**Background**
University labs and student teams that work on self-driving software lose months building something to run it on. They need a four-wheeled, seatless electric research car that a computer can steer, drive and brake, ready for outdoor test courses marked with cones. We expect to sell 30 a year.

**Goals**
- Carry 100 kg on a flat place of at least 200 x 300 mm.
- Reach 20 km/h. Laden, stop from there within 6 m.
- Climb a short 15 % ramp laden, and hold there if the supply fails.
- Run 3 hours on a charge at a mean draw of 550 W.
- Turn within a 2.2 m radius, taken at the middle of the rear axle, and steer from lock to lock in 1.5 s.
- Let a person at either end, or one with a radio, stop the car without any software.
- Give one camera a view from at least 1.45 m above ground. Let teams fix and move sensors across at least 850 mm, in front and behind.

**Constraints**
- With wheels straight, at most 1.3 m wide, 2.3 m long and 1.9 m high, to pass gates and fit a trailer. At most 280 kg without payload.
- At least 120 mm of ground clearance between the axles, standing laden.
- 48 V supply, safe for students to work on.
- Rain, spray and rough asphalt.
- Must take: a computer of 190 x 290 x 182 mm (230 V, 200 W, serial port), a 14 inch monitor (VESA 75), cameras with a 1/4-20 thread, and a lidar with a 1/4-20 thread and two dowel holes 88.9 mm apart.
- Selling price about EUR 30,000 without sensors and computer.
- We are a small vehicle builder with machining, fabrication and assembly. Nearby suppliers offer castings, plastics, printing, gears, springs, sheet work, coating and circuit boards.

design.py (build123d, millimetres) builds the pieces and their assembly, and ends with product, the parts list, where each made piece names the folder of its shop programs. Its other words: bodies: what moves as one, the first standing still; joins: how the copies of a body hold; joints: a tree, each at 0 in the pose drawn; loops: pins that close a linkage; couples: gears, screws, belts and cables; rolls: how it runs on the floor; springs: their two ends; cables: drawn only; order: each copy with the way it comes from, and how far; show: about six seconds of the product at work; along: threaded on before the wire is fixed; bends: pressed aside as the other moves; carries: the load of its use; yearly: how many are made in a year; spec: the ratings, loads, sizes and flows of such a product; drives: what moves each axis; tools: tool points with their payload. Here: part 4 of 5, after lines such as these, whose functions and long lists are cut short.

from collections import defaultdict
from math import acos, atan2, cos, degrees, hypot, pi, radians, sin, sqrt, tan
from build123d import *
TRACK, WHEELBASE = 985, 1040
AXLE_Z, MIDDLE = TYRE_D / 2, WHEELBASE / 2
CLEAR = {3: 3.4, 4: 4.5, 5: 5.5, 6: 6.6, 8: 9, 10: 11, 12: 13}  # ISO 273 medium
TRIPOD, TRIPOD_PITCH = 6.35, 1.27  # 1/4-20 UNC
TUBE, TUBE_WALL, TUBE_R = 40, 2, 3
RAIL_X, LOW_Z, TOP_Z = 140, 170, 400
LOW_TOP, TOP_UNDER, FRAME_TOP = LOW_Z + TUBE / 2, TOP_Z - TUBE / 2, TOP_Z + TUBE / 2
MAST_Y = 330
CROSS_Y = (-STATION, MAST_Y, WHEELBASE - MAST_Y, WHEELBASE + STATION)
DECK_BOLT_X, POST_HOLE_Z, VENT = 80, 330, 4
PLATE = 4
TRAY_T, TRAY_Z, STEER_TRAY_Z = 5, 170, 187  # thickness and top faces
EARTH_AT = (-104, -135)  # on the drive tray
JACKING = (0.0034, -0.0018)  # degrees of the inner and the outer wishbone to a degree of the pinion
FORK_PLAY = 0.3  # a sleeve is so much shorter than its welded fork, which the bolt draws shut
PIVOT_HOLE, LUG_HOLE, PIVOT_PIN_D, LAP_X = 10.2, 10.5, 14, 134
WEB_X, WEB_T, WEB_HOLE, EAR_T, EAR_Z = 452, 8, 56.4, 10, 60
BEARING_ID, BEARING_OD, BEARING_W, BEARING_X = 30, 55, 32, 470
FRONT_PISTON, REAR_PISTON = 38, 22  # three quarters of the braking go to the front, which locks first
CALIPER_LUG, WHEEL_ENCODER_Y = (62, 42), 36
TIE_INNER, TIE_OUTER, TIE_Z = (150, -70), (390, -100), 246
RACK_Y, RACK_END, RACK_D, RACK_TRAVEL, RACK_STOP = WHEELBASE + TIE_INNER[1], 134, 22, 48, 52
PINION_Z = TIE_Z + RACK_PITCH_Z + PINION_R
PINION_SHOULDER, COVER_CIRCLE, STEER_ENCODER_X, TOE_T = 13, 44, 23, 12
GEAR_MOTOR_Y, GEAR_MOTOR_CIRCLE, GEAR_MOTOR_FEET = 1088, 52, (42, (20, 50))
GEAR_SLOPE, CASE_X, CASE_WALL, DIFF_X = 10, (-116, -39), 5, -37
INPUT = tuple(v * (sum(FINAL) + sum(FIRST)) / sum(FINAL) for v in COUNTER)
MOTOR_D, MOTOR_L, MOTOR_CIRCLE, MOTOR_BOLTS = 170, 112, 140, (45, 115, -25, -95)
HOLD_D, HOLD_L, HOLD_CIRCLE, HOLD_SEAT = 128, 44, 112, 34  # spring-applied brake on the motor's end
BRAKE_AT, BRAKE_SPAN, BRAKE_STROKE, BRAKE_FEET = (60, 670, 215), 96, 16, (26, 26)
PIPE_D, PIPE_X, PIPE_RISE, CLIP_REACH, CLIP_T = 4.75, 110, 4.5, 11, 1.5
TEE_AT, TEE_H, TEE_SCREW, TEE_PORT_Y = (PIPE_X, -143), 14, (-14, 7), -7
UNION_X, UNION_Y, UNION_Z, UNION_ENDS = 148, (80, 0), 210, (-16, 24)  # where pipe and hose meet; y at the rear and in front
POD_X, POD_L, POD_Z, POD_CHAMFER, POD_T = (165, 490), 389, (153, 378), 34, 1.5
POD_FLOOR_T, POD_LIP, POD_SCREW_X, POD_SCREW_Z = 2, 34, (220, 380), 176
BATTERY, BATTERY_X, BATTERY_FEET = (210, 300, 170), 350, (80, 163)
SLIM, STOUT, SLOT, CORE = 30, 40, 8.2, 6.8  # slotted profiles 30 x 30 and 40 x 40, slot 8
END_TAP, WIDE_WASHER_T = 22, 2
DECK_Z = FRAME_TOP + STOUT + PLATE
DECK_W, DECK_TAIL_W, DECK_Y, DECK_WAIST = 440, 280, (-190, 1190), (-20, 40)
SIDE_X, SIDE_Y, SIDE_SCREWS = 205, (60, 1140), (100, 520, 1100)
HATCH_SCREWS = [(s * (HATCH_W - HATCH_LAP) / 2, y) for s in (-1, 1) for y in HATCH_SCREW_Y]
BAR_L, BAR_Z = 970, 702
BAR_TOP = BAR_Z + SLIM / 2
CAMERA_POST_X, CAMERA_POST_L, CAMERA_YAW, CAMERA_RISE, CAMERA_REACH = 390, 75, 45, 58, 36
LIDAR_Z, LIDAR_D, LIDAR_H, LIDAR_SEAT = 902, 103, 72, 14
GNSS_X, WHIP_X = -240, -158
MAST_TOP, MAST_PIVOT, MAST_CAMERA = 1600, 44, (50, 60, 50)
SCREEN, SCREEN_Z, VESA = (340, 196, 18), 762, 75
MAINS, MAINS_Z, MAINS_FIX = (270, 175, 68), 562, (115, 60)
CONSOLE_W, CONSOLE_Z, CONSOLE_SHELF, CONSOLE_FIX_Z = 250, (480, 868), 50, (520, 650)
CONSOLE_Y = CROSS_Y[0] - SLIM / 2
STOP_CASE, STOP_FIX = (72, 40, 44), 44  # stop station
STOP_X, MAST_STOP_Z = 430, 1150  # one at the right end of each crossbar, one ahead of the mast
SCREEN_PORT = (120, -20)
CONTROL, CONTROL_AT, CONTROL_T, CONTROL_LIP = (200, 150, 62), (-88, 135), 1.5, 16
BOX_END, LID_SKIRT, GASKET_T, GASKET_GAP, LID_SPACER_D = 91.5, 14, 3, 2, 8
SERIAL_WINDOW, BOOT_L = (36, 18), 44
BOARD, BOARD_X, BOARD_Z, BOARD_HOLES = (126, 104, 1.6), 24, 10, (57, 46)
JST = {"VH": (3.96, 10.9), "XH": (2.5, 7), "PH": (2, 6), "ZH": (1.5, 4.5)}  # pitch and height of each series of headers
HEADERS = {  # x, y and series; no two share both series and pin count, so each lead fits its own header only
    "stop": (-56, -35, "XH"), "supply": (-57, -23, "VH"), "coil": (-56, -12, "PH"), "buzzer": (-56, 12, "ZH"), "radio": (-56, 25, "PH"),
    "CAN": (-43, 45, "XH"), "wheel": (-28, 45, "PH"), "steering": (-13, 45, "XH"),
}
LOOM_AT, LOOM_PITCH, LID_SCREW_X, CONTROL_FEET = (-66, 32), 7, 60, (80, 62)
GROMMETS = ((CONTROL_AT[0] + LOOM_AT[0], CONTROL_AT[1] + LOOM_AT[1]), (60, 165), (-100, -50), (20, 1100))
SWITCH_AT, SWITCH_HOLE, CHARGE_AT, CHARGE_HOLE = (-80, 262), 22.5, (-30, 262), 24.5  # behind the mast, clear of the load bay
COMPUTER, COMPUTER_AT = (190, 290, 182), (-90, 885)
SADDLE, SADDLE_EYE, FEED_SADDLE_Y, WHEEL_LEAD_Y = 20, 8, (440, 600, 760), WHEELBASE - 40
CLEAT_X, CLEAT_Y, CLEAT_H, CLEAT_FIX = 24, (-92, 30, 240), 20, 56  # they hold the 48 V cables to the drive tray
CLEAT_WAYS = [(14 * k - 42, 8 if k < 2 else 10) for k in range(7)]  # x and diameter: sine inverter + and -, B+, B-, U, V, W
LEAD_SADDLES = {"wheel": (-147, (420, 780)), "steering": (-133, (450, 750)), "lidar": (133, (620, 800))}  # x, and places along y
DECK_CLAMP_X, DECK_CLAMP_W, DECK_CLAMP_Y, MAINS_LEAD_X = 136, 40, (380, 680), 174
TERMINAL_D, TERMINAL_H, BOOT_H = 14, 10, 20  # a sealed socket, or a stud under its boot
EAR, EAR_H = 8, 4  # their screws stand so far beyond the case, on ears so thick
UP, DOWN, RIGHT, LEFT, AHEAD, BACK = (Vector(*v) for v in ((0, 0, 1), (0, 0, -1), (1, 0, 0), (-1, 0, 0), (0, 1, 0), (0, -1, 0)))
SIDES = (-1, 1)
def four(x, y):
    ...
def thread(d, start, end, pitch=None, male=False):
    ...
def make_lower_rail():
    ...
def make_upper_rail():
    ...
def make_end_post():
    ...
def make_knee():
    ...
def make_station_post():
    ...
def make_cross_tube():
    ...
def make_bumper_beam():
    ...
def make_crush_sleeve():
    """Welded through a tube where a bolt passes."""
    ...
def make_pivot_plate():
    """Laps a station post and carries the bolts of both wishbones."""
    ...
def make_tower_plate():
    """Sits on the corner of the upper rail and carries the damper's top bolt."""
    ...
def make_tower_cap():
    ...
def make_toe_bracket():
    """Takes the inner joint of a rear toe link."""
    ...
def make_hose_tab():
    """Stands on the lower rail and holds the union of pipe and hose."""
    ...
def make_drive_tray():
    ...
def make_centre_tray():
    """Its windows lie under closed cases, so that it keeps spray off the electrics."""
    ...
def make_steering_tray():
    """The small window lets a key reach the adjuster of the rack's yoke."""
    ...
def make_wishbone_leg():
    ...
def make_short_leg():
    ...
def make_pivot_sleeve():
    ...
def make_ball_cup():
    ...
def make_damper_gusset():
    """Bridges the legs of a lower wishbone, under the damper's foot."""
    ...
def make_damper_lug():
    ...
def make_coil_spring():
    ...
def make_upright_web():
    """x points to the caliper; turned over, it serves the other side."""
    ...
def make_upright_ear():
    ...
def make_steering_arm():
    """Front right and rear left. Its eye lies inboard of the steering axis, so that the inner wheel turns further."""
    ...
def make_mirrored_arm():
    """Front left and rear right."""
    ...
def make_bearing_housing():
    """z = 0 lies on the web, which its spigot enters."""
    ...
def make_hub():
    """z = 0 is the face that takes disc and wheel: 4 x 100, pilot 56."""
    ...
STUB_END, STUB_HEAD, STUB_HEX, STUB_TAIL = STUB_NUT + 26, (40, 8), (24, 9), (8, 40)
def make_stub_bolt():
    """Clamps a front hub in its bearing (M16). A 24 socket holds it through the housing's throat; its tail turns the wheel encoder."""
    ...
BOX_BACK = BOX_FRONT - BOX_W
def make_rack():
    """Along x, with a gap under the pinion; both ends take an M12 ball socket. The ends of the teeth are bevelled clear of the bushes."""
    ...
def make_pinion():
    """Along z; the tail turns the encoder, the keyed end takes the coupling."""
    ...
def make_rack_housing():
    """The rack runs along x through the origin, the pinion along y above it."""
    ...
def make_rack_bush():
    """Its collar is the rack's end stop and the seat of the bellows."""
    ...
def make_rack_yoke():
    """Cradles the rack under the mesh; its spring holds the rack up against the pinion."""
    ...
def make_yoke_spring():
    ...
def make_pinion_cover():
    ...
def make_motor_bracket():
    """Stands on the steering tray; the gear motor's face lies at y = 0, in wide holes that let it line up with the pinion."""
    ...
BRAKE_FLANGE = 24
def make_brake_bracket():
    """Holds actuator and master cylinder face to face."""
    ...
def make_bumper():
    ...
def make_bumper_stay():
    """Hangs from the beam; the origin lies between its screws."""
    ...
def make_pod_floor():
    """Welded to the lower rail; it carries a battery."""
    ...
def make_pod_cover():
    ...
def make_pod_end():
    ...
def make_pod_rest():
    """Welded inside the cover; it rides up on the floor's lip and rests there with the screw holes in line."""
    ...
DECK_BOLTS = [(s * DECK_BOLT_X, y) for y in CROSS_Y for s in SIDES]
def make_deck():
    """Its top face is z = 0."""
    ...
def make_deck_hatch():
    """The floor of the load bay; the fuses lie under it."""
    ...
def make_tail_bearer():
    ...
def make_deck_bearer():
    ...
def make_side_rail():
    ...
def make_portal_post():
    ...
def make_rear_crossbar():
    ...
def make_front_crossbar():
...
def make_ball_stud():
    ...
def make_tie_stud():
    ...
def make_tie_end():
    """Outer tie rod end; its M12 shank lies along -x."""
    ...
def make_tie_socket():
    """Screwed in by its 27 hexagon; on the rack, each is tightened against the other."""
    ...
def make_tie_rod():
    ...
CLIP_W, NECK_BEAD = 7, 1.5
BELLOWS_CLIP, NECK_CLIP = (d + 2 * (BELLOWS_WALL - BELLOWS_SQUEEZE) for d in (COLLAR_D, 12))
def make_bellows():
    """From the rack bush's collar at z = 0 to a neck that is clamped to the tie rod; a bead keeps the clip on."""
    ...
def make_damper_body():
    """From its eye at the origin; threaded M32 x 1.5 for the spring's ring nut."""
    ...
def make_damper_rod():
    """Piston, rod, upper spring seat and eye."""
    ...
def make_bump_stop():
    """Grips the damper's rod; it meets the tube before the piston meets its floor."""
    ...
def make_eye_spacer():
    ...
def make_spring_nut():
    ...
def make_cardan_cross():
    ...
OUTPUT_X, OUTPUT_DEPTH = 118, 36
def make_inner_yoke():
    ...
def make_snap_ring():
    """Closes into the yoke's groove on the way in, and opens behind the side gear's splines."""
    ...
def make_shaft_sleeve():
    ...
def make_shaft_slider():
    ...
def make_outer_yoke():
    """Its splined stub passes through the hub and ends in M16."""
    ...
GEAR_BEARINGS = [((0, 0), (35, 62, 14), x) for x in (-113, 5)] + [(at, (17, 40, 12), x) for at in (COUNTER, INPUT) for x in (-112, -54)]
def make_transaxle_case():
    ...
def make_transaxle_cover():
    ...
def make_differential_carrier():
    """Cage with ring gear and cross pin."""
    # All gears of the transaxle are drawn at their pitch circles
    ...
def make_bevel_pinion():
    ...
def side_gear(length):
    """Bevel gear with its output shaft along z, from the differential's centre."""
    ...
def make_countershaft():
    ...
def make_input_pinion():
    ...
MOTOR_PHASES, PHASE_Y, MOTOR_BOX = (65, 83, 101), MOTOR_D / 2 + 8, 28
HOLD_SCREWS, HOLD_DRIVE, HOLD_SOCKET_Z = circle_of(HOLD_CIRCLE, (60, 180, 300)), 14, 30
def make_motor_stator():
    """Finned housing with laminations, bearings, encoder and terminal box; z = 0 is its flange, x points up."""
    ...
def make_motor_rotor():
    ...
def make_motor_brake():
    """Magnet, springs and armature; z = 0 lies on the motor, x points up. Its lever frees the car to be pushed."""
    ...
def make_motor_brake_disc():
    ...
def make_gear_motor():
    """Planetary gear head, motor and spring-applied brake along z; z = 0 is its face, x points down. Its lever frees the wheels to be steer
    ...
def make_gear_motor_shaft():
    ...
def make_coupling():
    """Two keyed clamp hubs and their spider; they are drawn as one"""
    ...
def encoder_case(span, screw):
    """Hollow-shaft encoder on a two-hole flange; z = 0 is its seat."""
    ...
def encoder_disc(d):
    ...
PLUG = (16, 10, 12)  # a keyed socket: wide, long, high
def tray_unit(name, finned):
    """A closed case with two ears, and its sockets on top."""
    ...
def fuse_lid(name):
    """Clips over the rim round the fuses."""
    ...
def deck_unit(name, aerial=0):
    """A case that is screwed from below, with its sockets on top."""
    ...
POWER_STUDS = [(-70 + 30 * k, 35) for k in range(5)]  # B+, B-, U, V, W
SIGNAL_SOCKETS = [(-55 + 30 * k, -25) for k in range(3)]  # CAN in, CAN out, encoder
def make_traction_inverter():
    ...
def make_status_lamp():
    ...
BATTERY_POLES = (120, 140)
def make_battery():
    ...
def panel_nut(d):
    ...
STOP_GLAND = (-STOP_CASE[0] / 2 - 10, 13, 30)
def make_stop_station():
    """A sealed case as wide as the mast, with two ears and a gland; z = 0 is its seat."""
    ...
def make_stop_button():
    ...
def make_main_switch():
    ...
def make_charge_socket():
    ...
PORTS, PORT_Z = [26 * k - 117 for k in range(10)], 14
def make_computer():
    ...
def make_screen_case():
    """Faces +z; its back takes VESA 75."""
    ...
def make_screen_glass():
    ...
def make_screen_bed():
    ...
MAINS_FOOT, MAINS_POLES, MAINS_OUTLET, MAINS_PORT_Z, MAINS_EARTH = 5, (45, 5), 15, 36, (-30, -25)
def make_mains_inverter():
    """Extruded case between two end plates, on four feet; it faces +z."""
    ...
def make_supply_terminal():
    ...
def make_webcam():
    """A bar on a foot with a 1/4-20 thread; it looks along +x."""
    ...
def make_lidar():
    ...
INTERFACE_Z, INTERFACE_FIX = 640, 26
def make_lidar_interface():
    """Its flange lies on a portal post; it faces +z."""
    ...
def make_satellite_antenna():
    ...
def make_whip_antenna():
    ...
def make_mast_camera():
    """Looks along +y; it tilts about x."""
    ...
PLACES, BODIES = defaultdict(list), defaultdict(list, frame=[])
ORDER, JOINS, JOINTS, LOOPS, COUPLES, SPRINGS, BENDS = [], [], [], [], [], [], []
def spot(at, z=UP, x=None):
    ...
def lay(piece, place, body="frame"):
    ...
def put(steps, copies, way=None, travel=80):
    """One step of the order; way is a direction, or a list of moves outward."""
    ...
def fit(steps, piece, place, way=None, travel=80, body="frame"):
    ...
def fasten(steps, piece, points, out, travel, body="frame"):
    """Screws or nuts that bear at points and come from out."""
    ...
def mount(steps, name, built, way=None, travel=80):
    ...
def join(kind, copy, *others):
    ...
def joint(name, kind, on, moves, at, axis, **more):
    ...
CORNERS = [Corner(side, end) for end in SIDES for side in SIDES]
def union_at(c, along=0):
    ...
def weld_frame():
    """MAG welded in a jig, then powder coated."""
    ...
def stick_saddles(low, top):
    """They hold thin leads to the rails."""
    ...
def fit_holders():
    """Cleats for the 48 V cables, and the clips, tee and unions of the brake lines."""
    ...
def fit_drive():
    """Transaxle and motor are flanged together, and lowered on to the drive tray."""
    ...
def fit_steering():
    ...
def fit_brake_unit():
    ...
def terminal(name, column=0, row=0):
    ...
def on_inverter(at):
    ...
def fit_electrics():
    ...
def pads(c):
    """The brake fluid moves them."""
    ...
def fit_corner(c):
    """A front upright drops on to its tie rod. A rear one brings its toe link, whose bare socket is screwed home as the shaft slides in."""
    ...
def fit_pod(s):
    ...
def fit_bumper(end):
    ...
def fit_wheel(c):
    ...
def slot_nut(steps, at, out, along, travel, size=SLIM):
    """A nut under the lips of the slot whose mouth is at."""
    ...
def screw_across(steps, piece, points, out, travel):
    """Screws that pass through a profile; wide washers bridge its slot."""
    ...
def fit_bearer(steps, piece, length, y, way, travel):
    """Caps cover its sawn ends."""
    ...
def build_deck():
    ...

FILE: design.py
def crossbar(steps, piece, y, keys=()):
    bar = fit(steps, piece, spot((-BAR_L / 2, y, BAR_Z), RIGHT, UP), UP, 60)
    for x in keys:
        fit(steps, "Post key", Pos(x, y, BAR_TOP), RIGHT, BAR_L / 2 - x + 20)
    out = BACK if y < 0 else AHEAD
    for x in (STOP_X + s * STOP_FIX for s in SIDES):
        slot_nut(steps, Vector(x, y, BAR_Z) + out * (SLIM / 2), out, RIGHT, BAR_L / 2 - x + 20)
    for s in SIDES:
        join("press", bar, fit(steps, "Profile cap", spot((s * BAR_L / 2, y, BAR_Z), RIGHT * s), RIGHT * s, 30))


STOP_SEATS = (  # rear, mast and front
    spot((STOP_X, CONSOLE_Y, BAR_Z), BACK, RIGHT),
    spot((0, MAST_Y + STOUT / 2, MAST_STOP_Z), AHEAD, UP),
    spot((STOP_X, CROSS_Y[3] + SLIM / 2, BAR_Z), AHEAD, RIGHT),
)


def fit_stop_station(seat, out):
    put(ORDER, [lay("Stop station", seat), lay("Stop button", seat * Pos(0, 0, STOP_CASE[2]))], out, 120)
    fasten(ORDER, "Button screw M6x12, thread lock", [(seat * Pos(s * STOP_FIX, 0, EAR_H)).position for s in SIDES], out, 70)


def fit_rear_portal():
    y = CROSS_Y[0]
    for x in (-DECK_BOLT_X, DECK_BOLT_X):
        fit(ORDER, "Rear post", Pos(x, y, DECK_Z), UP, 140)
        fasten(ORDER, "Bolt M8x100", [(x, y, TOP_UNDER)], DOWN, 110)
        for z in CONSOLE_FIX_Z:
            slot_nut(ORDER, (x, CONSOLE_Y, z), BACK, UP, BAR_Z - z + 20)
    crossbar(ORDER, "Rear crossbar", y)
    screw_across(ORDER, "Button screw M8x45", [(s * DECK_BOLT_X, y, BAR_TOP) for s in SIDES], UP, 60)
    fit(ORDER, "Console plate", Pos(0, CONSOLE_Y, 0), BACK, 120)
    fasten(ORDER, "Button screw M6x12, thread lock", [(s * DECK_BOLT_X, CONSOLE_Y - PLATE, z) for s in SIDES for z in CONSOLE_FIX_Z], BACK, 60)
    face = spot((0, CONSOLE_Y - PLATE, MAINS_Z), BACK)
    parts = [lay("Mains inverter", face)]
    parts += [lay(piece, face * spot((-MAINS[0] / 2, y, MAINS_PORT_Z), LEFT)) for piece, y in zip(("Plus terminal", "Minus terminal"), MAINS_POLES)]
    put(ORDER, parts, BACK, 120)
    fasten(ORDER, "Screw M5x12", [(x, CONSOLE_Y, MAINS_Z + z) for x, z in four(*MAINS_FIX)], AHEAD, 50)
    face = spot((0, CONSOLE_Y - PLATE, SCREEN_Z), BACK)
    case, bed, glass = put(ORDER, [lay(piece, face) for piece in ("Screen", "Screen bed", "Screen glass")], BACK, 120)
    join("glue", bed, case, glass)
    fasten(ORDER, "Button screw M4x10", [(x, CONSOLE_Y, SCREEN_Z + z) for x, z in four(VESA / 2, VESA / 2)], AHEAD, 60)
    shelf = Vector(0, CONSOLE_Y + SHELF_HOLE_Y, CONSOLE_Z[1])
    fit(ORDER, "Webcam", spot(shelf, UP, AHEAD), UP, 60)
    fasten(ORDER, "Camera screw, short", [shelf + DOWN * PLATE], DOWN, 30)
    fit_stop_station(STOP_SEATS[0], BACK)

def fit_front_portal():
    lidar, y = [], CROSS_Y[3]
    for s in SIDES:
        slot_nut(ORDER, (-SIDE_X, y - SLIM / 2, INTERFACE_Z + s * INTERFACE_FIX), BACK, UP, 100)
    fit(ORDER, "Lidar interface", spot((-SIDE_X, y - SLIM / 2, INTERFACE_Z), BACK), [BACK * 20, UP * 150])
    fasten(ORDER, "Button screw M6x12", [(-SIDE_X, y - SLIM / 2 - PLATE, INTERFACE_Z + s * INTERFACE_FIX) for s in SIDES], BACK, 40)
    posts = {-CAMERA_POST_X: "Camera post", 0: "Lidar post", CAMERA_POST_X: "Camera post"}
    crossbar(ORDER, "Front crossbar", y, posts)
    screw_across(ORDER, "Button screw M8x45", [(s * SIDE_X, y, BAR_TOP) for s in SIDES], UP, 60)
    for x, piece in posts.items():
        fit(ORDER, piece, Pos(x, y, BAR_TOP), UP, 220)
        screw_across(ORDER, "Button screw M8x50, thread lock", [(x, y, BAR_TOP - SLIM)], DOWN, 60)
    for piece, x in (("Satellite antenna", GNSS_X), ("Whip antenna", WHIP_X)):
        fit(ORDER, piece, Pos(x, y, BAR_TOP), UP, 220)
        screw_across(ORDER, "Button screw M8x45", [(x, y, BAR_TOP - SLIM)], DOWN, 60)
    for s in SIDES:
        top, look = Vector(s * CAMERA_POST_X, y, BAR_TOP + CAMERA_POST_L), Vector(s * sin(radians(CAMERA_YAW)), cos(radians(CAMERA_YAW)), 0)
        fit(ORDER, "Camera mount", spot(top, UP, look), UP, 60)
        fasten(ORDER, "Spacer sleeve", [top], UP, 90)
        fasten(ORDER, "Button screw M8x25", [top + UP * MOUNT_FLOOR], UP, 90)
        shelf = top + look * CAMERA_REACH + UP * CAMERA_RISE
        fit(ORDER, "Webcam", spot(shelf, UP, look), UP, 60)
        fasten(ORDER, "Camera screw", [shelf + DOWN * 6], DOWN, 30)
    top = Vector(0, y, LIDAR_Z - LIDAR_SEAT)
    fit(lidar, "Lidar mount", Pos(top))
    put(lidar, [lay("Lidar", Pos(0, y, LIDAR_Z)), lay("Lidar window", Pos(0, y, LIDAR_Z))], UP, 60)
    fasten(lidar, "Camera screw", [(0, y, LIDAR_Z - 6)], DOWN, 70)
    for s in SIDES:
        slot_nut(ORDER, top + Vector(0, s * SLIM / 2, -LIDAR_SOCKET / 2), AHEAD * s, UP, 50)
    mount(ORDER, "lidar", lidar, UP, 70)
    for s in SIDES:
        fasten(ORDER, "Button screw M6x12", [top + Vector(0, s * (SLIM / 2 + SOCKET_WALL), -LIDAR_SOCKET / 2)], AHEAD * s, 60)
    fit_stop_station(STOP_SEATS[2], AHEAD)


def fit_mast():
    fit(ORDER, "Mast", Pos(0, MAST_Y, DECK_Z), UP, 200)
    fit(ORDER, "Bolt M8x100", spot((0, MAST_Y, TOP_UNDER), DOWN), [DOWN * 105, BACK * 35, RIGHT * 620])
    z = DECK_Z + DECK_BOLT_X - STOUT / 2
    for s in SIDES:
        out = RIGHT * s
        slot_nut(ORDER, (s * STOUT / 2, MAST_Y, z), out, UP, MAST_TOP - z + 30, STOUT)
        fit(ORDER, "Corner bracket", spot((s * STOUT / 2, MAST_Y, DECK_Z), UP, out), out + UP, 120)
        fasten(ORDER, "Button screw M6x16", [(s * (STOUT / 2 + BRACKET_T), MAST_Y, z)], out, 80)
        fasten(ORDER, "Bolt M8x100", [(s * DECK_BOLT_X, MAST_Y, DECK_Z + BRACKET_T)], UP, 180)
        fasten(ORDER, "Lock nut M8", [(s * DECK_BOLT_X, MAST_Y, TOP_UNDER)], DOWN, 30)
    for z in (MAST_STOP_Z + s * STOP_FIX for s in SIDES):
        slot_nut(ORDER, (0, MAST_Y + STOUT / 2, z), AHEAD, UP, MAST_TOP - z + 30, STOUT)
    fit_stop_station(STOP_SEATS[1], AHEAD)
    head = fit(ORDER, "Mast head", Pos(0, MAST_Y, MAST_TOP), UP, 60)
    fasten(ORDER, "Spacer sleeve", [(0, MAST_Y, MAST_TOP)], UP, 90)
    fasten(ORDER, "Button screw M8x25", [(0, MAST_Y, MAST_TOP + MOUNT_FLOOR)], UP, 90)
    pivot = Vector(0, MAST_Y, MAST_TOP + MAST_PIVOT)
    camera = fit(ORDER, "Mast camera", Pos(pivot), UP, 80, "mast camera")
    for s in SIDES:
        fasten(ORDER, "Button screw M5x12, thread lock", [pivot + RIGHT * s * (MAST_CAMERA[0] / 2 + CHEEK)], RIGHT * s, 30, "mast camera")
    joint("camera tilt", "hinge", "frame", "mast camera", pivot, RIGHT, range=[-33, 63], holds_by=[head, camera])


def fit_deck():
    for y in CROSS_Y[:3]:
        piece, length = ("Tail bearer", DECK_TAIL_W) if y < 0 else ("Deck bearer", DECK_W)
        fit_bearer(ORDER, piece, length, y, UP, 160)
    mount(ORDER, "deck", build_deck(), UP, 200)
    bolts = [p for p in DECK_BOLTS if p[1] > MAST_Y]
    fasten(ORDER, "Bolt M8x100", [(*p, DECK_Z) for p in bolts], UP, 300)
    fasten(ORDER, "Lock nut M8", [(*p, TOP_UNDER) for p in bolts], DOWN, 30)
    fit(ORDER, "Deck hatch", Pos(0, 0, DECK_Z), UP, 220)
    fasten(ORDER, "Sunk screw M4x12", [(*p, DECK_Z + PLATE) for p in HATCH_SCREWS], UP, 30)


stick_saddles(*weld_frame())
fit_holders()
fit_drive()
fit_steering()
fit_electrics()
fit_brake_unit()
for corner in CORNERS:
    fit_corner(corner)
for sign in SIDES:
    fit_pod(sign)
    fit_bumper(sign)
fit_deck()
fit_rear_portal()
fit_front_portal()
fit_mast()
for corner in CORNERS:
    fit_wheel(corner)


# ---------------------------------------------------------------- cables and hoses
CABLES = []
RED, DARK, WHITE, GREY, EARTH = "#c8242c rubber", "black rubber", "#e8e6dc rubber", "#8c8e90 rubber", "#7ab028 rubber"
UNDER_RAIL = TOP_UNDER - SADDLE_EYE


def rounded(body, corners, r):
    """Points and directions along corners that are bent to the radius r, or as wide as the legs allow."""
    p = [Vector(c) for c in corners]
    ways = [(b - a).normalized() for a, b in zip(p, p[1:])]
    need = [0, *(r * tan(radians(u.get_angle(v)) / 2) for u, v in zip(ways, ways[1:])), 0]
    room = [min(1, (b - a).length / max(need[k] + need[k + 1], 1e-9)) for k, (a, b) in enumerate(zip(p, p[1:]))]
    stops = [(p[0], ways[0])]
    for k in range(1, len(p) - 1):
        back = need[k] * min(room[k - 1], room[k])
        stops += [(p[k] - ways[k - 1] * back, ways[k - 1]), (p[k] + ways[k] * back, ways[k])]
    stops.append((p[-1], ways[-1]))
    return [[body, *stop] for k, stop in enumerate(stops) if k == 0 or (stop[0] - stops[k - 1][0]).length > 0.5]


def cable(d, finish, *corners, r=0, then=None):
    """A cable along the frame; then is a body and more corners, to which it hangs in a free loop."""
    through = rounded("frame", corners, r or 4 * d) + (rounded(*then, 4 * d) if then else [])
    CABLES.append({"d": d, "finish": finish, "through": through})
    return through


def level(point, z):
    return Vector(*tuple(point)[:2], z)


def bridge(d, finish, a, b, z, *between):
    """Leaves a and reaches b upright, and runs at the height z."""
    cable(d, finish, a, level(a, z), *(p if len(p) > 2 else (*p, z) for p in between), level(b, z), b)


def port(k):
    return Vector(COMPUTER_AT[0] + COMPUTER[0] / 2 + PLUG[1], COMPUTER_AT[1] + PORTS[k], DECK_Z + PORT_Z)


def header(name):
    x, y, series = HEADERS[name]
    return Vector(CONTROL_AT[0] + BOARD_X + x, CONTROL_AT[1] + y, DECK_Z + BOARD_Z + BOARD[2] + JST[series][1])


def from_controller(name, inside, under):
    """From a header down through its way in the loom seal."""
    lane = [at + LOOM_PITCH * k for at, k in zip(GROMMETS[0], LOOM_WAYS[name])]
    return header(name), level(header(name), inside), level(lane, inside), level(lane, under)


def onto(end, z):
    return level(end, z), end


def through_saddles(name):
    x, places = LEAD_SADDLES[name]
    return (x, places[0] - 40, UNDER_RAIL), (x, places[-1] + 40, UNDER_RAIL)


def cleated(k, y0, y1):
    """Along way k of the cleats."""
    return [(CLEAT_X + CLEAT_WAYS[k][0], y, TRAY_Z + CLEAT_H / 2) for y in (y0, y1)]


def over(end, lane, z):
    """Up from a terminal, across at the height z, and down to a lane."""
    return end, level(end, z), level(lane, z)


FUSE, BRANCH, RELAY, CONTACTOR = (lambda i, j, n=n: terminal(n, i, j) for n in ("Fuse box", "Branch fuse box", "Stop relay", "Contactor"))
CLEAT_END = CLEAT_Y[0] - 40


def lay_power():
    for s in SIDES:
        for k, colour in enumerate((RED, DARK)):
            z = POD_Z[0] + POD_FLOOR_T + BATTERY_POLES[k]
            cable(8, colour, (s * (BATTERY_X - BATTERY[0] / 2 - 18), MIDDLE, z), (s * 150, MIDDLE, z), *onto(FUSE(3 * (s > 0), 3 - k), z))
    for k, s in enumerate(SIDES):
        bridge(10, RED, FUSE(0, k), (SWITCH_AT[0] - 5.5 * s, SWITCH_AT[1], DECK_Z - 36), 346 + 10 * s)
    bridge(7, DARK, FUSE(1, 2), (*CHARGE_AT, DECK_Z - 28), 362)
    bridge(10, RED, FUSE(1, 1), CONTACTOR(1, 1), 305)
    phases = [Vector(CASE_X[1] + x, INPUT[0] - PHASE_Y, AXLE_Z + INPUT[1] - MOTOR_BOX - TERMINAL_H) for x in MOTOR_PHASES]
    for k, (stud, end) in enumerate(zip(POWER_STUDS, (CONTACTOR(1, 0), FUSE(3, 0), *phases))):
        lane = cleated(2 + k, CLEAT_END, 288 if k < 2 else end.Y)
        rise = over(end, lane[1], 305 + 20 * k)[::-1] if k < 2 else (level(end, 215), end)
        cable(10, DARK, *over(on_inverter(stud), lane[0], 285), *lane, *rise, r=32)
    for k, (colour, pole, x) in enumerate(zip((RED, DARK), MAINS_POLES, (-244, -218))):
        way, lane = cleated(k, 320 + 10 * k, CLEAT_END), (GROMMETS[2][0] + 10 * k - 5, GROMMETS[2][1])
        end = Vector(-MAINS[0] / 2 - 26, CONSOLE_Y - PLATE - MAINS_PORT_Z, MAINS_Z + pole)
        loop = [(-170 + 15 * k, -85, 745 - 12 * k), (x, -172, 745 - 12 * k), (x - 8, end.Y + 30 * k, end.Z - 26 + 22 * k), end + LEFT * 24]
        cable(8, colour, *over(FUSE(1 + k, 0), way[0], 280), *way, level(way[1], 340), level(lane, 405), level(lane, 640), *loop, end, r=32)
    stud = Vector(MAINS_EARTH[0], CONSOLE_Y - PLATE - MAINS_FOOT + 12, MAINS_Z + MAINS_EARTH[1])
    lane, lug = (GROMMETS[2][0], GROMMETS[2][1] - 8), Vector(EARTH_AT[0], EARTH_AT[1] + LUG_BARREL[0], TRAY_Z + 1 + LUG_BARREL[1])
    cable(4, EARTH, stud, stud + AHEAD * 40, level(lane, stud.Z), level(lane, 420), *onto(lug, 335))
    # Steering, through the stop relay
    bridge(6, DARK, FUSE(3, 1), RELAY(1, 3), 258, (90, 382))
    rail = [(RAIL_X, y, LOW_TOP + SADDLE_EYE) for y in (FEED_SADDLE_Y[0] - 60, FEED_SADDLE_Y[-1] + 24)]
    bridge(6, DARK, RELAY(1, 2), terminal("Steering driver", 1, 0), 262, (RAIL_X, 345), *rail, rail[1][:2], (10, rail[1][1]))
    bridge(8, DARK, terminal("Steering driver", 1, 1), (0, GEAR_MOTOR_Y + 157, PINION_Z + 42), 345)
    # 24 V: the brakes
    bridge(5, DARK, FUSE(1, 3), terminal("Converter 24 V", 0, 0), 262)
    bridge(6, DARK, terminal("Converter 24 V", 1, 0), BRANCH(1, 1), 250)
    bridge(6, DARK, BRANCH(0, 1), terminal("Brake driver", 0, 0), 246)
    bridge(6, DARK, terminal("Brake driver", 1, 1), Vector(BRAKE_AT) + Vector(0, -134, 78), 325)
    bridge(4, DARK, BRANCH(3, 0), RELAY(1, 1), 248, (108, 470), (108, 314))
    end = Vector(CASE_X[1] + MOTOR_L + HOLD_SOCKET_Z, INPUT[0], AXLE_Z + INPUT[1] + HOLD_D / 2 - 1 + PLUG[1])
    cable(4, DARK, RELAY(1, 0), level(RELAY(1, 0), 335), (90, 230, 400), *onto(end, 400))
    # 12 V
    bridge(5, DARK, FUSE(2, 3), terminal("Converter 12 V", 1, 0), 266, (24, 468), (22, 520))
    bridge(5, DARK, terminal("Converter 12 V", 1, 1), BRANCH(2, 1), 250, (-10, 690))
    cable(4, DARK, *from_controller("supply", 517, 426), (-102, 200, 426), (-102, 255, 426), (-102, 305, 358), (-102, 440, 358), *onto(BRANCH(0, 0), 330))
    lane = (GROMMETS[1][0] + 7, GROMMETS[1][1] + 5)
    cable(3, DARK, BRANCH(2, 0), level(BRANCH(2, 0), 330), (108, 440, 358), (108, 305, 358), (108, 250, 434), level(lane, 434), level(lane, 530), *onto(terminal("Radio stop", 1), 530))
    start, end = BRANCH(3, 1), interface(56, -45 - PLUG[1])
    cable(4, DARK, start, level(start, UNDER_RAIL), *through_saddles("lidar"), level(GROMMETS[3], 362), level(GROMMETS[3], 550), *onto(end, 550))


def interface(x, z):
    return Vector(x - SIDE_X, CROSS_Y[3] - SLIM / 2 - 14, INTERFACE_Z + z)


def lay_stop_loop():
    """Board, radio stop and all three buttons in series feed the stop relay's coil."""
    lane = (GROMMETS[1][0] - 3, GROMMETS[1][1] - 10)
    cable(3, RED, *from_controller("stop", 505, 434), (-110, 150, 434), level(lane, 434), level(lane, 522), *onto(terminal("Radio stop", 0), 522))
    glands = [[(seat * Pos(STOP_GLAND) * Pos(x, 0, 0)).position for x in (0, -24)] for seat in STOP_SEATS]
    # Under the rear crossbar, and along the slot in its front
    under = [(342, -172, BAR_Z - 30), (325, -100, BAR_Z - 30), (310, -98, BAR_Z)]
    inside = [(280, -120, BAR_Z), (140, -120, BAR_Z), (110, -102, BAR_Z), (110, -102, 540)]
    cable(3, RED, *glands[0], *under, *inside, *onto(terminal("Radio stop", 2), 540))
    # Under the front crossbar, down behind its post, and along the inner slot of the side rail
    z = DECK_Z + SLIM / 2
    under = [(340, 1210, BAR_Z - 34), (290, 1147, BAR_Z - 34), (195, 1147, BAR_Z - 34)]
    inside = [(195, 1147, z), (195, 170, z), (184, 152, z), (184, 152, 540)]
    cable(3, RED, *glands[2], *under, *inside, *onto(terminal("Radio stop", 4), 540))
    slot = [(x, MAST_Y, z) for x, z in ((32, MAST_STOP_Z - 120), (14, MAST_STOP_Z - 150), (14, 620), (45, 580))]
    cable(3, RED, *glands[1], (32, MAST_Y + 28, MAST_STOP_Z - 95), *slot, *onto(terminal("Radio stop", 3), 540))
    cable(4, DARK, *from_controller("coil", 511, 434), (-125, 130, 434), (-60, 130, 426), (20, 215, 426), *onto(RELAY(0, 0), 426))
    bridge(3, DARK, RELAY(0, 1), CONTACTOR(0, 1), 272, (-30, 304), (-56, 323))
    bridge(3, RED, RELAY(0, 3), terminal("Brake driver", 1, 0), 300, (51, 365), (100, 365), (100, 420, 238), (96, 505, 238), (96, 600))


def lay_signals():
    for name, piece, inside in (("radio", "Radio receiver", 499), ("buzzer", "Buzzer", 505)):
        way = from_controller(name, inside, 442)
        lane = (GROMMETS[1][0] - 5 - 10 * LOOM_WAYS[name][1], way[-1].Y)
        cable(3, DARK, *way, level(lane, 442), level(lane, 520), *onto(terminal(piece), 520))
    can_in, can_out, encoder = (on_inverter(p) for p in SIGNAL_SOCKETS)
    cable(4, DARK, *from_controller("CAN", 505, 434), (-76, 174, 434), (-76, 100, 410), (-55, -10, 410), (-55, -40, 400), (-70, -100, 335), *onto(can_in, 335))
    lane = [(14, y, z) for y, z in ((-160, 340), (40, 340), (110, 396), (250, 396), (300, 350), (362, 350))]
    bridge(4, DARK, can_out, terminal("Brake driver", 0, 1), 340, *lane, (-92, 460), (-100, 740))
    bridge(4, DARK, terminal("Brake driver", 0, 2), terminal("Steering driver", 0, 0), 232)
    end = Vector(CASE_X[1] + MOTOR_PHASES[1], INPUT[0] - PHASE_Y, AXLE_Z + INPUT[1] + MOTOR_BOX + PLUG[1])
    bridge(5, DARK, encoder, end, 362, (end.X, -160))
    end = Vector(0, RACK_Y + BOX_BACK - 11, PINION_Z + 26)
    cable(4, GREY, *from_controller("steering", 517, 426), (-114, 250, 426), (-114, 305, 350), *through_saddles("steering"), (-90, 870, 350), *onto(end, 325))
    end = Vector(11 - WEB_X, WHEELBASE, AXLE_Z + 26)
    upright = ("front left upright", [(-402, 1016, 288), (-404, 1016, 310), (end.X, 1012, 310), *onto(end, 310)])
    way = [(-108, 235, 434), (-108, 270, 362), (-147, 300, 362), *through_saddles("wheel"), (-108, 880, UNDER_RAIL), (-108, WHEEL_LEAD_Y, UNDER_RAIL)]
    cable(4, GREY, *from_controller("wheel", 511, 434), *way, (-235, WHEEL_LEAD_Y, UNDER_RAIL), (-210, WHEEL_LEAD_Y, 330), then=upright)


def from_computer(k, x):
    """From a socket of the computer to the lane x on the deck."""
    return port(k), port(k) + RIGHT * 12, (x, port(k).Y, DECK_LANE)


def camera_back(k):
    """A point behind a webcam, and its outlet."""
    return [(PLACES["Webcam"][k] * Pos(x, 0, 23)).position for x in (-34, -10)]


DECK_LANE = DECK_Z + 4


def lay_rig():
    z, slot, pivot = DECK_LANE, MAST_Y - 14, MAST_TOP + MAST_PIVOT
    camera = ("mast camera", [(0, MAST_Y - 46, pivot), (0, MAST_Y - MAST_CAMERA[1] / 2 - 4, pivot)])
    cable(4, GREY, *from_computer(0, 120), (120, 295, z), (0, 295, z), (0, 295, 500), (0, slot, 540), (0, slot, MAST_TOP - 110), (0, slot - 36, MAST_TOP - 122), then=camera)
    end = Vector(CONTROL_AT[0] + BOX_END + CONTROL_T, CONTROL_AT[1], DECK_Z + SERIAL_MIDDLE)
    cable(5, GREY, *from_computer(1, 128), (128, end.Y, z), end + RIGHT * (BOOT_L + 24), end)
    cable(4, DARK, *from_computer(2, 136), (136, 0, z), (90, 0, z), (45, 0, 520), *onto(terminal("Inertial unit"), 520))
    cable(3, DARK, *from_computer(3, 144), (144, -20, z), (66, -85, z), (66, -85, 870), (60, -155, 891), *camera_back(0))
    end = Vector(SCREEN_PORT[0], CONSOLE_Y - PLATE + PLUG[1], SCREEN_Z + SCREEN_PORT[1])
    cable(4, DARK, *from_computer(4, 152), (152, -15, z), (end.X, -55, z), (end.X, -85, z), (end.X, -85, end.Z), end)
    end = Vector(MAINS[0] / 2 + 20, CONSOLE_Y - PLATE - MAINS_PORT_Z, MAINS_Z + MAINS_OUTLET)
    lane = [(MAINS_LEAD_X, y, DECK_Z + SADDLE_EYE) for y in (port(5).Y, 60)]
    cable(8, WHITE, port(5), port(5) + RIGHT * 12, *lane, (190, -60, 510), (250, -110, 490), (285, -160, 435), (300, end.Y, 495), end + RIGHT * 55, end, r=50)
    cable(3, DARK, *from_computer(6, 70), (70, 1150, z), (180, 1145, z), (180, 1145, 690), (250, 1140, 730), *camera_back(2), r=30)
    cable(3, DARK, *from_computer(7, 62), (62, 1066, z), (20, 1066, 530), *onto(terminal("Satellite receiver", 2), 530))
    cable(3, DARK, *from_computer(8, 54), (54, 1050, z), (-130, 1050, z), (-150, 1055, 560), (-200, 1100, 575), (-230, 1140, 600), (-230, 1140, 690), (-340, 1140, 715), *camera_back(1), r=30)
    cable(5, "#3a5a96 rubber", *from_computer(9, 46), (46, 1040, z), (-173, 1040, z), (-173, 1100, 520), *onto(interface(32, -45 - PLUG[1]), 530))
    y, top = CROSS_Y[3], interface(44, 45 + PLUG[1])
    outlet = Vector(0, y - LIDAR_D / 2 - 12, LIDAR_Z + 9)
    cable(5, DARK, outlet, outlet + BACK * 30, (-45, 1090, 800), (-130, 1125, 755), *onto(top, 750), r=40)
    cable(3, WHITE, (GNSS_X, y - 14, BAR_TOP + 6), (GNSS_X, y - 50, BAR_TOP + 6), (GNSS_X - 10, 1090, 560), (-180, 1085, 540), *onto(terminal("Satellite receiver", 0), 565), r=30)
    cable(3, DARK, (WHIP_X, y - 8, BAR_TOP + 10), (WHIP_X, y - 20, BAR_TOP + 10), (-120, y - 35, 715), (-100, 1100, 640), *onto(terminal("Satellite receiver", 1), 600), r=30)


def pipe(*corners):
    cable(PIPE_D, "zinc steel", *corners, r=15)


def lay_pipes():
    """Steel pipes on the trays, in two circuits; none rises above the reservoir."""
    (x, y, z), low, high = BRAKE_AT, TRAY_Z + PIPE_RISE, STEER_TRAY_Z + PIPE_RISE
    rear, front = (y + BRAKE_SPAN + at for at in MASTER_PORTS)
    inlet = lambda c: [union_at(c, UNION_ENDS[0] - 22), union_at(c, UNION_ENDS[0])]
    pipe((x + 22, rear, z), (PIPE_X, rear, z), (PIPE_X, rear, low), (PIPE_X, TEE_AT[1] + 14, low))
    across = TEE_AT[1] + TEE_PORT_Y
    pipe((TEE_AT[0] - 22, across, low), (-PIPE_X - 2, across, low), (-PIPE_X - 2, across, UNION_Z), *inlet(CORNERS[0]))
    pipe((*TEE_AT, TRAY_Z + TEE_H), (*TEE_AT, UNION_Z), *inlet(CORNERS[1]))
    ways = ([(x - 44, front, z), (x - 44, 902, high), (-PIPE_X, 902, high)], [(PIPE_X, front, z), (PIPE_X, 902, high)])
    for c, way in zip(CORNERS[2:], ways):
        pipe((x + 22 * c.side, front, z), *way, c.at(PIPE_X, -22, high), c.at(PIPE_X - 14, UNION_Y[1], UNION_Z), inlet(c)[1])


def lay_hose(c):
    """From its union, rising to the caliper, whose bleed valves are the highest point."""
    if c.front:
        way, loop = [c.at(215, 0, UNION_Z), c.at(250, -28, 216)], [c.at(385, 0, 250), c.at(400, 40, 258), c.at(408, PISTON_AT, AXLE_Z)]
    else:
        way, loop = [union_at(c, 55), c.at(240, 118, 218)], [c.at(385, 112, 262), c.at(415, PISTON_AT, AXLE_Z)]
    cable(HOSE_D, DARK, union_at(c, UNION_ENDS[1]), *way, then=(c.name + " upright", [*loop, c.at(WEB_X + WEB_T + 4, PISTON_AT, AXLE_Z)]))


lay_power()
lay_stop_loop()
lay_signals()
lay_rig()
lay_pipes()
for corner in CORNERS:
    lay_hose(corner)


def copies(piece, shape):
    return [place * shape for place in PLACES[piece]]


if __name__ == "__main__":
    assembly = Compound(children=[
        *copies("Lower rail", make_lower_rail()),  # Lower rail
        *copies("Upper rail", make_upper_rail()),  # Upper rail
        *copies("End post", make_end_post()),  # End post
        *copies("Knee", make_knee()),  # Knee
        *copies("Station post", make_station_post()),  # Station post
        *copies("Cross tube", make_cross_tube()),  # Cross tube
        *copies("Pivot plate", make_pivot_plate()),  # Pivot plate
        *copies("Tower plate", make_tower_plate()),  # Tower plate
        *copies("Tower cap", make_tower_cap()),  # Tower cap
        *copies("Drive tray", make_drive_tray()),  # Drive tray
        *copies("Centre tray", make_centre_tray()),  # Centre tray
        *copies("Steering tray", make_steering_tray()),  # Steering tray
        *copies("Pod floor", make_pod_floor()),  # Pod floor
        *copies("Toe bracket", make_toe_bracket()),  # Toe bracket
        *copies("Hose tab", make_hose_tab()),  # Hose tab
        *copies("Crush sleeve", make_crush_sleeve()),  # Crush sleeve
        *copies("Bumper beam", make_bumper_beam()),  # Bumper beam
        *copies("Beam sleeve", make_crush_sleeve()),  # Beam sleeve
        *copies("Bumper stay", make_bumper_stay()),  # Bumper stay
        *copies("Damper gusset", make_damper_gusset()),  # Damper gusset
        *copies("Damper lug", make_damper_lug()),  # Damper lug
        *copies("Motor bracket", make_motor_bracket()),  # Motor bracket
        *copies("Brake bracket", make_brake_bracket()),  # Brake bracket
        *copies("Pinion cover", make_pinion_cover()),  # Pinion cover
        *copies("Wishbone leg", make_wishbone_leg()),  # Wishbone leg
        *copies("Short leg", make_short_leg()),  # Short leg
        *copies("Pivot sleeve", make_pivot_sleeve()),  # Pivot sleeve
        *copies("Ball cup", make_ball_cup()),  # Ball cup
        *copies("Upright web", make_upright_web()),  # Upright web
        *copies("Upright ear", make_upright_ear()),  # Upright ear
        *copies("Steering arm", make_steering_arm()),  # Steering arm
        *copies("Mirrored arm", make_mirrored_arm()),  # Mirrored arm
        *copies("Bearing housing", make_bearing_housing()),  # Bearing housing
        *copies("Hub", make_hub()),  # Hub
        *copies("Stub bolt", make_stub_bolt()),  # Stub bolt
        *copies("Rack", make_rack()),  # Rack
        *copies("Pinion", make_pinion()),  # Pinion
        *copies("Coil spring", make_coil_spring()),  # Coil spring
        *copies("Rack housing", make_rack_housing()),  # Rack housing
        *copies("Rack bush", make_rack_bush()),  # Rack bush
        *copies("Rack yoke", make_rack_yoke()),  # Rack yoke
        *copies("Yoke spring", make_yoke_spring()),  # Yoke spring
        *copies("Bumper", make_bumper()),  # Bumper
        *copies("Pod cover", make_pod_cover()),  # Pod cover
        *copies("Pod end", make_pod_end()),  # Pod end
        *copies("Pod rest", make_pod_rest()),  # Pod rest
        *copies("Deck", make_deck()),  # Deck
        *copies("Deck hatch", make_deck_hatch()),  # Deck hatch
        *copies("Console plate", make_console_plate()),  # Console plate
        *copies("Controller box", make_controller_box()),  # Controller box
        *copies("Controller lid", make_controller_lid()),  # Controller lid
        *copies("Controller end", make_controller_end()),  # Controller end
        *copies("Serial end", make_serial_end()),  # Serial end
        *copies("Lid gasket", make_lid_gasket()),  # Lid gasket
        *copies("Tail bearer", make_tail_bearer()),  # Tail bearer
        *copies("Deck bearer", make_deck_bearer()),  # Deck bearer
        *copies("Rear post", make_portal_post()),  # Rear post
        *copies("Rear crossbar", make_rear_crossbar()),  # Rear crossbar
        *copies("Front crossbar", make_front_crossbar()),  # Front crossbar
        *copies("Camera post", make_camera_post()),  # Camera post
        *copies("Lidar post", make_lidar_post()),  # Lidar post
        *copies("Side rail", make_side_rail()),  # Side rail
        *copies("Front post", make_portal_post()),  # Front post
        *copies("Mast", make_mast()),  # Mast
        *copies("Lidar mount", make_lidar_mount()),  # Lidar mount
        *copies("Camera mount", make_camera_mount()),  # Camera mount
        *copies("Mast head", make_mast_head()),  # Mast head
        *copies("Controller board", make_controller_board()),  # Controller board
        *copies("Screw M3x6", cap_screw(3, 6)),  # Screw M3x6
        *copies("Screw M3x10", cap_screw(3, 10)),  # Screw M3x10
        *copies("Screw M4x10", cap_screw(4, 10)),  # Screw M4x10
        *copies("Screw M4x12", cap_screw(4, 12)),  # Screw M4x12
        *copies("Screw M5x10", cap_screw(5, 10)),  # Screw M5x10
        *copies("Screw M5x12", cap_screw(5, 12)),  # Screw M5x12
        *copies("Screw M5x20", cap_screw(5, 20)),  # Screw M5x20
        *copies("Screw M5x25", cap_screw(5, 25)),  # Screw M5x25
        *copies("Screw M5x45, thread lock", cap_screw(5, 45)),  # Screw M5x45, thread lock
        *copies("Screw M6x12, thread lock", cap_screw(6, 12)),  # Screw M6x12, thread lock
        *copies("Screw M8x16, thread lock", cap_screw(8, 16)),  # Screw M8x16, thread lock
        *copies("Screw M8x20, thread lock", cap_screw(8, 20)),  # Screw M8x20, thread lock
        *copies("Screw M8x60", cap_screw(8, 60)),  # Screw M8x60
        *copies("Screw M10x25, thread lock", cap_screw(10, 25)),  # Screw M10x25, thread lock
        *copies("Button screw M4x8, thread lock", button_screw(4, 8)),  # Button screw M4x8, thread lock
        *copies("Button screw M4x10", button_screw(4, 10)),  # Button screw M4x10
        *copies("Button screw M5x10, thread lock", button_screw(5, 10)),  # Button screw M5x10, thread lock
        *copies("Button screw M5x12, thread lock", button_screw(5, 12)),  # Button screw M5x12, thread lock
        *copies("Button screw M6x12", button_screw(6, 12)),  # Button screw M6x12
        *copies("Button screw M6x16", button_screw(6, 16)),  # Button screw M6x16
        *copies("Button screw M8x25", button_screw(8, 25)),  # Button screw M8x25
        *copies("Button screw M8x45", button_screw(8, 45)),  # Button screw M8x45
        *copies("Button screw M8x50, thread lock", button_screw(8, 50)),  # Button screw M8x50, thread lock
        *copies("Button screw M6x12, thread lock", button_screw(6, 12)),  # Button screw M6x12, thread lock
        *copies("Sunk screw M4x12", sunk_screw(4, 12)),  # Sunk screw M4x12
        *copies("Yoke adjuster, thread lock", make_yoke_adjuster()),  # Yoke adjuster, thread lock
        *copies("Bolt M8x100", hex_bolt(8, 100)),  # Bolt M8x100
        *copies("Bolt M10x55", hex_bolt(10, 55)),  # Bolt M10x55
        *copies("Bolt M10x65", hex_bolt(10, 65)),  # Bolt M10x65
        *copies("Lock nut M8", lock_nut(8)),  # Lock nut M8
        *copies("Lock nut M10", lock_nut(10)),  # Lock nut M10
        *copies("Lock nut M12", lock_nut(12)),  # Lock nut M12
        *copies("Jam nut M8", thin_nut(8)),  # Jam nut M8
        *copies("Jam nut M12", thin_nut(12)),  # Jam nut M12
        *copies("Clinch nut M4", clinch_nut(4)),  # Clinch nut M4
        *copies("Clinch nut M5", clinch_nut(5)),  # Clinch nut M5
        *copies("Clinch nut M6", clinch_nut(6)),  # Clinch nut M6
        *copies("Earth screw", cap_screw(5, 8)),  # Earth screw
        *copies("Hub nut", lock_nut(16)),  # Hub nut
        *copies("Hub washer", ring(17, 30, 3)),  # Hub washer
        *copies("Board standoff", ring(3, 4.2, BOARD_Z)),  # Board standoff
        *copies("Pinion bearing, outer ring", ring(20.5, 32, 9, edge=0.3)),  # Pinion bearing, outer ring
        *copies("Pinion bearing, inner ring", ring(15, 20.4, 9, edge=0.3)),  # Pinion bearing, inner ring
        *copies("Camera screw", button_screw(TRIPOD, 12, (11, 3.4, 4))),  # Camera screw
        *copies("Camera screw, short", button_screw(TRIPOD, 10, (11, 3.4, 4))),  # Camera screw, short
        *copies("Rivet nut", make_rivet_nut()),  # Rivet nut
        *copies("Slot nut", make_slot_nut()),  # Slot nut
        *copies("Panel nut M22", panel_nut(22)),  # Panel nut M22
        *copies("Panel nut M24", panel_nut(24)),  # Panel nut M24
        *copies("Pinion key", make_key()),  # Pinion key
        *copies("Spacer sleeve", make_spacer_sleeve()),  # Spacer sleeve
        *copies("Light pipe", make_light_pipe()),  # Light pipe
        *copies("Circlip", make_circlip()),  # Circlip
        *copies("Grommet", make_grommet()),  # Grommet
        *copies("Loom seal", make_loom_seal()),  # Loom seal
        *copies("Serial boot", make_serial_boot()),  # Serial boot
        *copies("Terminal boot", make_terminal_boot()),  # Terminal boot
        *copies("Lid spacer", ring(CLEAR[4], LID_SPACER_D, GASKET_GAP)),  # Lid spacer
        *copies("Post key", make_post_key()),  # Post key
        *copies("Tube cap", end_cap(TUBE, TUBE - 2 * TUBE_WALL + 0.08)),  # Tube cap
        *copies("Profile cap", end_cap(SLIM, CORE + 0.1)),  # Profile cap
        *copies("Bearer cap", end_cap(STOUT, CORE + 0.1)),  # Bearer cap
        *copies("Wide washer", ring(8.4, 24, WIDE_WASHER_T)),  # Wide washer
        *copies("Serrated washer", ring(5.3, 10, 1)),  # Serrated washer
        *copies("Earth lug", make_earth_lug()),  # Earth lug
        *copies("Lead saddle", saddle(4)),  # Lead saddle
        *copies("Feed saddle", saddle(6)),  # Feed saddle
        *copies("Mains lead saddle", saddle(8)),  # Mains lead saddle
        *copies("Flat clamp", make_flat_clamp()),  # Flat clamp
        *copies("Cable cleat", make_cleat()),  # Cable cleat
        *copies("Pipe clip", make_pipe_clip()),  # Pipe clip
        *copies("Brake tee", make_brake_tee()),  # Brake tee
        *copies("Hose union", make_hose_union()),  # Hose union
        *copies("Union nut", panel_nut(10)),  # Union nut

        *copies("Corner bracket", make_corner_bracket()),  # Corner bracket
        *copies("Tyre", make_tyre()),  # Tyre
        *copies("Rim", make_rim()),  # Rim
        *copies("Wheel stud", make_wheel_stud()),  # Wheel stud
        *copies("Wheel nut", make_wheel_nut()),  # Wheel nut
        *copies("Wheel bearing, outer ring", ring(41.06, BEARING_OD, BEARING_W, edge=1)),  # Wheel bearing, outer ring
        *copies("Wheel bearing, inner ring", ring(BEARING_ID, 41, BEARING_W, edge=1)),  # Wheel bearing, inner ring
        *copies("Brake disc", make_brake_disc()),  # Brake disc
        *copies("Caliper", caliper(FRONT_PISTON)),  # Caliper
        *copies("Caliper piston", caliper_piston(FRONT_PISTON)),  # Caliper piston
        *copies("Rear caliper", caliper(REAR_PISTON)),  # Rear caliper
        *copies("Rear caliper piston", caliper_piston(REAR_PISTON)),  # Rear caliper piston
        *copies("Master cylinder", make_master_cylinder()),  # Master cylinder
        *copies("Fluid reservoir", make_reservoir()),  # Fluid reservoir
        *copies("Reservoir seal", ring(9.4, 14.3, 10)),  # Reservoir seal
        *copies("Master piston", make_master_piston()),  # Master piston
        *copies("Brake actuator", make_actuator_case()),  # Brake actuator
        *copies("Brake actuator rod", make_actuator_rod()),  # Brake actuator rod
        *copies("Pivot bush", make_pivot_bush()),  # Pivot bush
        *copies("Pivot bush sleeve", ring(PIVOT_HOLE, PIVOT_PIN_D, TUBE - FORK_PLAY, (FORK_PLAY - TUBE) / 2)),  # Pivot bush sleeve
        *copies("Ball joint housing", make_ball_housing()),  # Ball joint housing
        *copies("Ball joint stud", make_ball_stud()),  # Ball joint stud
        *copies("Tie rod socket", make_tie_socket()),  # Tie rod socket
        *copies("Tie rod", make_tie_rod()),  # Tie rod
        *copies("Tie rod end", make_tie_end()),  # Tie rod end
        *copies("Tie rod stud", make_tie_stud()),  # Tie rod stud
        *copies("Bellows", make_bellows()),  # Bellows
        *copies("Bellows clip", ring(BELLOWS_CLIP, BELLOWS_CLIP + 1.2, CLIP_W)),  # Bellows clip
        *copies("Neck clip", ring(NECK_CLIP, NECK_CLIP + 1.2, CLIP_W)),  # Neck clip
        *copies("Damper body", make_damper_body()),  # Damper body
        *copies("Damper rod", make_damper_rod()),  # Damper rod
        *copies("Bump stop", make_bump_stop()),  # Bump stop
        *copies("Spring nut", make_spring_nut()),  # Spring nut
        *copies("Eye spacer", make_eye_spacer()),  # Eye spacer
        *copies("Inner yoke", make_inner_yoke()),  # Inner yoke
        *copies("Snap ring", make_snap_ring()),  # Snap ring
        *copies("Cardan cross", make_cardan_cross()),  # Cardan cross
        *copies("Shaft sleeve", make_shaft_sleeve()),  # Shaft sleeve
        *copies("Shaft slider", make_shaft_slider()),  # Shaft slider
        *copies("Outer yoke", make_outer_yoke()),  # Outer yoke
        *copies("Transaxle case", make_transaxle_case()),  # Transaxle case
        *copies("Transaxle cover", make_transaxle_cover()),  # Transaxle cover
        *copies("Carrier bearing", ring(*GEAR_BEARINGS[0][1])),  # Carrier bearing
        *copies("Gear bearing", ring(*GEAR_BEARINGS[2][1])),  # Gear bearing
        *copies("Differential carrier", make_differential_carrier()),  # Differential carrier
        *copies("Bevel pinion", make_bevel_pinion()),  # Bevel pinion
        *copies("Left side gear", side_gear(OUTPUT_X + DIFF_X)),  # Left side gear
        *copies("Right side gear", side_gear(OUTPUT_X - DIFF_X)),  # Right side gear
        *copies("Countershaft", make_countershaft()),  # Countershaft
        *copies("Input pinion", make_input_pinion()),  # Input pinion
        *copies("Motor stator", make_motor_stator()),  # Motor stator
        *copies("Motor rotor", make_motor_rotor()),  # Motor rotor
        *copies("Motor brake", make_motor_brake()),  # Motor brake
        *copies("Motor brake disc", make_motor_brake_disc()),  # Motor brake disc
        *copies("Steering motor", make_gear_motor()),  # Steering motor
        *copies("Steering motor shaft", make_gear_motor_shaft()),  # Steering motor shaft
        *copies("Coupling", make_coupling()),  # Coupling
        *copies("Steering encoder", encoder_case(STEER_ENCODER_X, 3)),  # Steering encoder
        *copies("Steering encoder disc", encoder_disc(6)),  # Steering encoder disc
        *copies("Wheel encoder", encoder_case(WHEEL_ENCODER_Y, 4)),  # Wheel encoder
        *copies("Wheel encoder disc", encoder_disc(STUB_TAIL[0])),  # Wheel encoder disc
        *copies("Traction inverter", make_traction_inverter()),  # Traction inverter
        *copies("Ready lamp", make_status_lamp()),  # Ready lamp
        *copies("Fault lamp", make_status_lamp()),  # Fault lamp
        *copies("Contactor", tray_unit("Contactor", finned=False)),  # Contactor
        *copies("Stop relay", tray_unit("Stop relay", finned=False)),  # Stop relay
        *copies("Fuse box", tray_unit("Fuse box", finned=False)),  # Fuse box
        *copies("Fuse lid", fuse_lid("Fuse box")),  # Fuse lid
        *copies("Branch fuse box", tray_unit("Branch fuse box", finned=False)),  # Branch fuse box
        *copies("Branch fuse lid", fuse_lid("Branch fuse box")),  # Branch fuse lid
        *copies("Converter 24 V", tray_unit("Converter 24 V", finned=True)),  # Converter 24 V
        *copies("Converter 12 V", tray_unit("Converter 12 V", finned=True)),  # Converter 12 V
        *copies("Steering driver", tray_unit("Steering driver", finned=True)),  # Steering driver
        *copies("Brake driver", tray_unit("Brake driver", finned=True)),  # Brake driver
        *copies("Inertial unit", deck_unit("Inertial unit")),  # Inertial unit
        *copies("Radio receiver", deck_unit("Radio receiver", aerial=60)),  # Radio receiver
        *copies("Radio stop", deck_unit("Radio stop", aerial=60)),  # Radio stop
        *copies("Buzzer", deck_unit("Buzzer")),  # Buzzer
        *copies("Satellite receiver", deck_unit("Satellite receiver")),  # Satellite receiver
        *copies("Battery", make_battery()),  # Battery
        *copies("Stop station", make_stop_station()),  # Stop station
        *copies("Stop button", make_stop_button()),  # Stop button
        *copies("Main switch", make_main_switch()),  # Main switch
        *copies("Charge socket", make_charge_socket()),  # Charge socket
        *copies("Computer", make_computer()),  # Computer
        *copies("Screen", make_screen_case()),  # Screen
        *copies("Screen glass", make_screen_glass()),  # Screen glass
        *copies("Screen bed", make_screen_bed()),  # Screen bed
        *copies("Mains inverter", make_mains_inverter()),  # Mains inverter
        *copies("Plus terminal", make_supply_terminal()),  # Plus terminal
        *copies("Minus terminal", make_supply_terminal()),  # Minus terminal
        *copies("Webcam", make_webcam()),  # Webcam
        *copies("Lidar", make_lidar()),  # Lidar
        *copies("Lidar window", ring(LIDAR_D - 8, LIDAR_D - 2, 38, 19)),  # Lidar window
        *copies("Lidar interface", make_lidar_interface()),  # Lidar interface
        *copies("Satellite antenna", make_satellite_antenna()),  # Satellite antenna
        *copies("Whip antenna", make_whip_antenna()),  # Whip antenna
        *copies("Mast camera", make_mast_camera()),  # Mast camera
    ])


# ---------------------------------------------------------------- product
STEEL, STRONG, SHEET, PROFILE = "mild steel S235", "structural steel S355", "aluminium 5052-H32", "aluminium 6063-T6"
PALE, BLACK = "#c6c9c0 paint", "#141416 paint"
FLANGE_SCREWS = [(0, s * BRAKE_FLANGE) for s in SIDES]
WHEEL = "wheel, tyre 175/60 R13 on rim 5J x 13, 4 x 100, offset 35"
WHEEL_BEARING = "sealed double-row wheel bearing DAC 30 x 55 x 32"
SEALED_BEARING = "sealed ball bearing 6002-2RS, 15 x 32 x 9"
CALIPER, REAR_CALIPER = (f"fixed brake caliper, two pistons {d}, with pads" for d in (FRONT_PISTON, REAR_PISTON))
MASTER = "tandem master cylinder, bore 16, with reservoir and push rod"
ACTUATOR = "electric linear actuator 24 V 60 W, 500 N, 60 mm/s, with potentiometer, and spring-applied brake with hand release"
PIVOT_BUSH = "polyurethane suspension bush 22 x 34, two top-hat halves with steel sleeve"
BALL_JOINT = "press-in ball joint 32, stud M12 with 1:8 taper and hexagon socket, with boot"
TIE_ROD = "inner tie rod with axial ball joint, M12 with a thread-lock patch"
TIE_END = "tie rod end M12, stud M12 with 1:8 taper and hexagon socket, with boot"
DAMPER = "coil-over damper, 240 between eyes, stroke 42, with bump stop"
SHAFT = "telescopic cardan drive shaft, 200 N m, splines 6 x 18 x 22, with snap ring"
TRANSAXLE = "transaxle gearbox 12:1, two helical stages and bevel differential, oil filled, with lip seals"
MOTOR = "traction motor 48 V 3 kW 3000 rpm, 9.5 N m, 27 N m peak, with encoder"
MOTOR_BRAKE = "spring-applied motor brake 24 V 30 W, 16 N m, with hand release"
GEAR_MOTOR = "brushless planetary gear motor 48 V 200 W, 50:1, 60 rpm, 27 N m, with Hall sensors, and 0.6 N m spring-applied brake with hand release"
STEER_ENCODER = "absolute multi-turn encoder 5 V, RS-485, hollow shaft 6 with clamp"
WHEEL_ENCODER = "incremental encoder 5 V, 100 counts, hollow shaft 8 with clamp"
TRACTION = "traction inverter 48 V 200 A peak, CAN, with status lamps"
FUSE_BOX = "sealed fuse box 58 V with minus bar and touch-safe sockets, 150 A slow main, three 20 A, one 15 A and one 5 A branches"
BRANCH_BOX = "sealed fuse box 32 V with two bars, 15 A and 3 A for 24 V, three 2 A for 12 V"
STOP_STATION = "emergency stop button in a sealed case, closed contact 3 A"
MONITOR = "monitor 14 inch, USB-C 12 W, VESA 75"
MAINS_UNIT = "sine inverter 48 V to 230 V 600 W with fan"
LIDAR = "lidar scanner, 16 beams, 12 V 8 W"


def made(folder, material, finish, threads=None):
    return {"folder": folder, "material": material, "finish": finish, **({"threads": threads} if threads else {})}


def unit(name, grams, finish, material, threads=None, **more):
    return {"bought": name, "grams": grams, "finish": finish, "material": material, **({"threads": threads} if threads else {}), **more}


def tapped_at(d, points, z0, z1):
    return [thread(d, (*p, z0), (*p, z1)) for p in points]


def stud_thread(seat):
    return thread(12, (0, 0, seat + EAR_T - 0.8), (0, 0, seat + EAR_T + STUD_THREAD), male=True)


def steered(angle):
    """Caster presses the inner front wheel down and lifts the outer one; their wishbones follow."""
    return {"steering": angle, **{c.name + " suspension": abs(angle) * JACKING[c.side * angle > 0] for c in CORNERS if c.front}}


def braking(stroke, gap):
    return {"brake": stroke, **{pad: gap for c in CORNERS for pad in pads(c)}}


def from_the_frame_out(joints):
    """The joints, each after the one that carries it."""
    placed, out = {"frame"}, []
    while len(out) < len(joints):
        out += [j for j in joints if j["on"] in placed and j["moves"] not in placed]
        placed |= {j["moves"] for j in out}
    return out


product = {
    "name": "Autonomous driving research car",
    "yearly": 30,
    "pieces": {
        "Lower rail": made("lower_rail", STEEL, PALE),
        "Upper rail": made("upper_rail", STEEL, PALE),
        "End post": made("end_post", STEEL, PALE),
        "Knee": made("knee", STEEL, PALE),
        "Station post": made("station_post", STEEL, PALE),
        "Cross tube": made("cross_tube", STEEL, PALE),
        "Pivot plate": made("pivot_plate", STEEL, PALE),
        "Tower plate": made("tower_plate", STEEL, PALE),
        "Tower cap": made("tower_cap", STEEL, PALE),
        "Drive tray": made("drive_tray", STEEL, PALE),
        "Centre tray": made("centre_tray", STEEL, PALE),
        "Steering tray": made("steering_tray", STEEL, PALE),
        "Pod floor": made("pod_floor", STEEL, PALE),
        "Toe bracket": made("toe_bracket", STEEL, PALE, [thread(12, (TIE_INNER[1], TIE_Z, -TOE_T / 2), (TIE_INNER[1], TIE_Z, TOE_T / 2))]),
        "Hose tab": made("hose_tab", STEEL, PALE),
        "Crush sleeve": made("crush_sleeve", STEEL, PALE),
        "Bumper beam": made("bumper_beam", STEEL, BLACK),
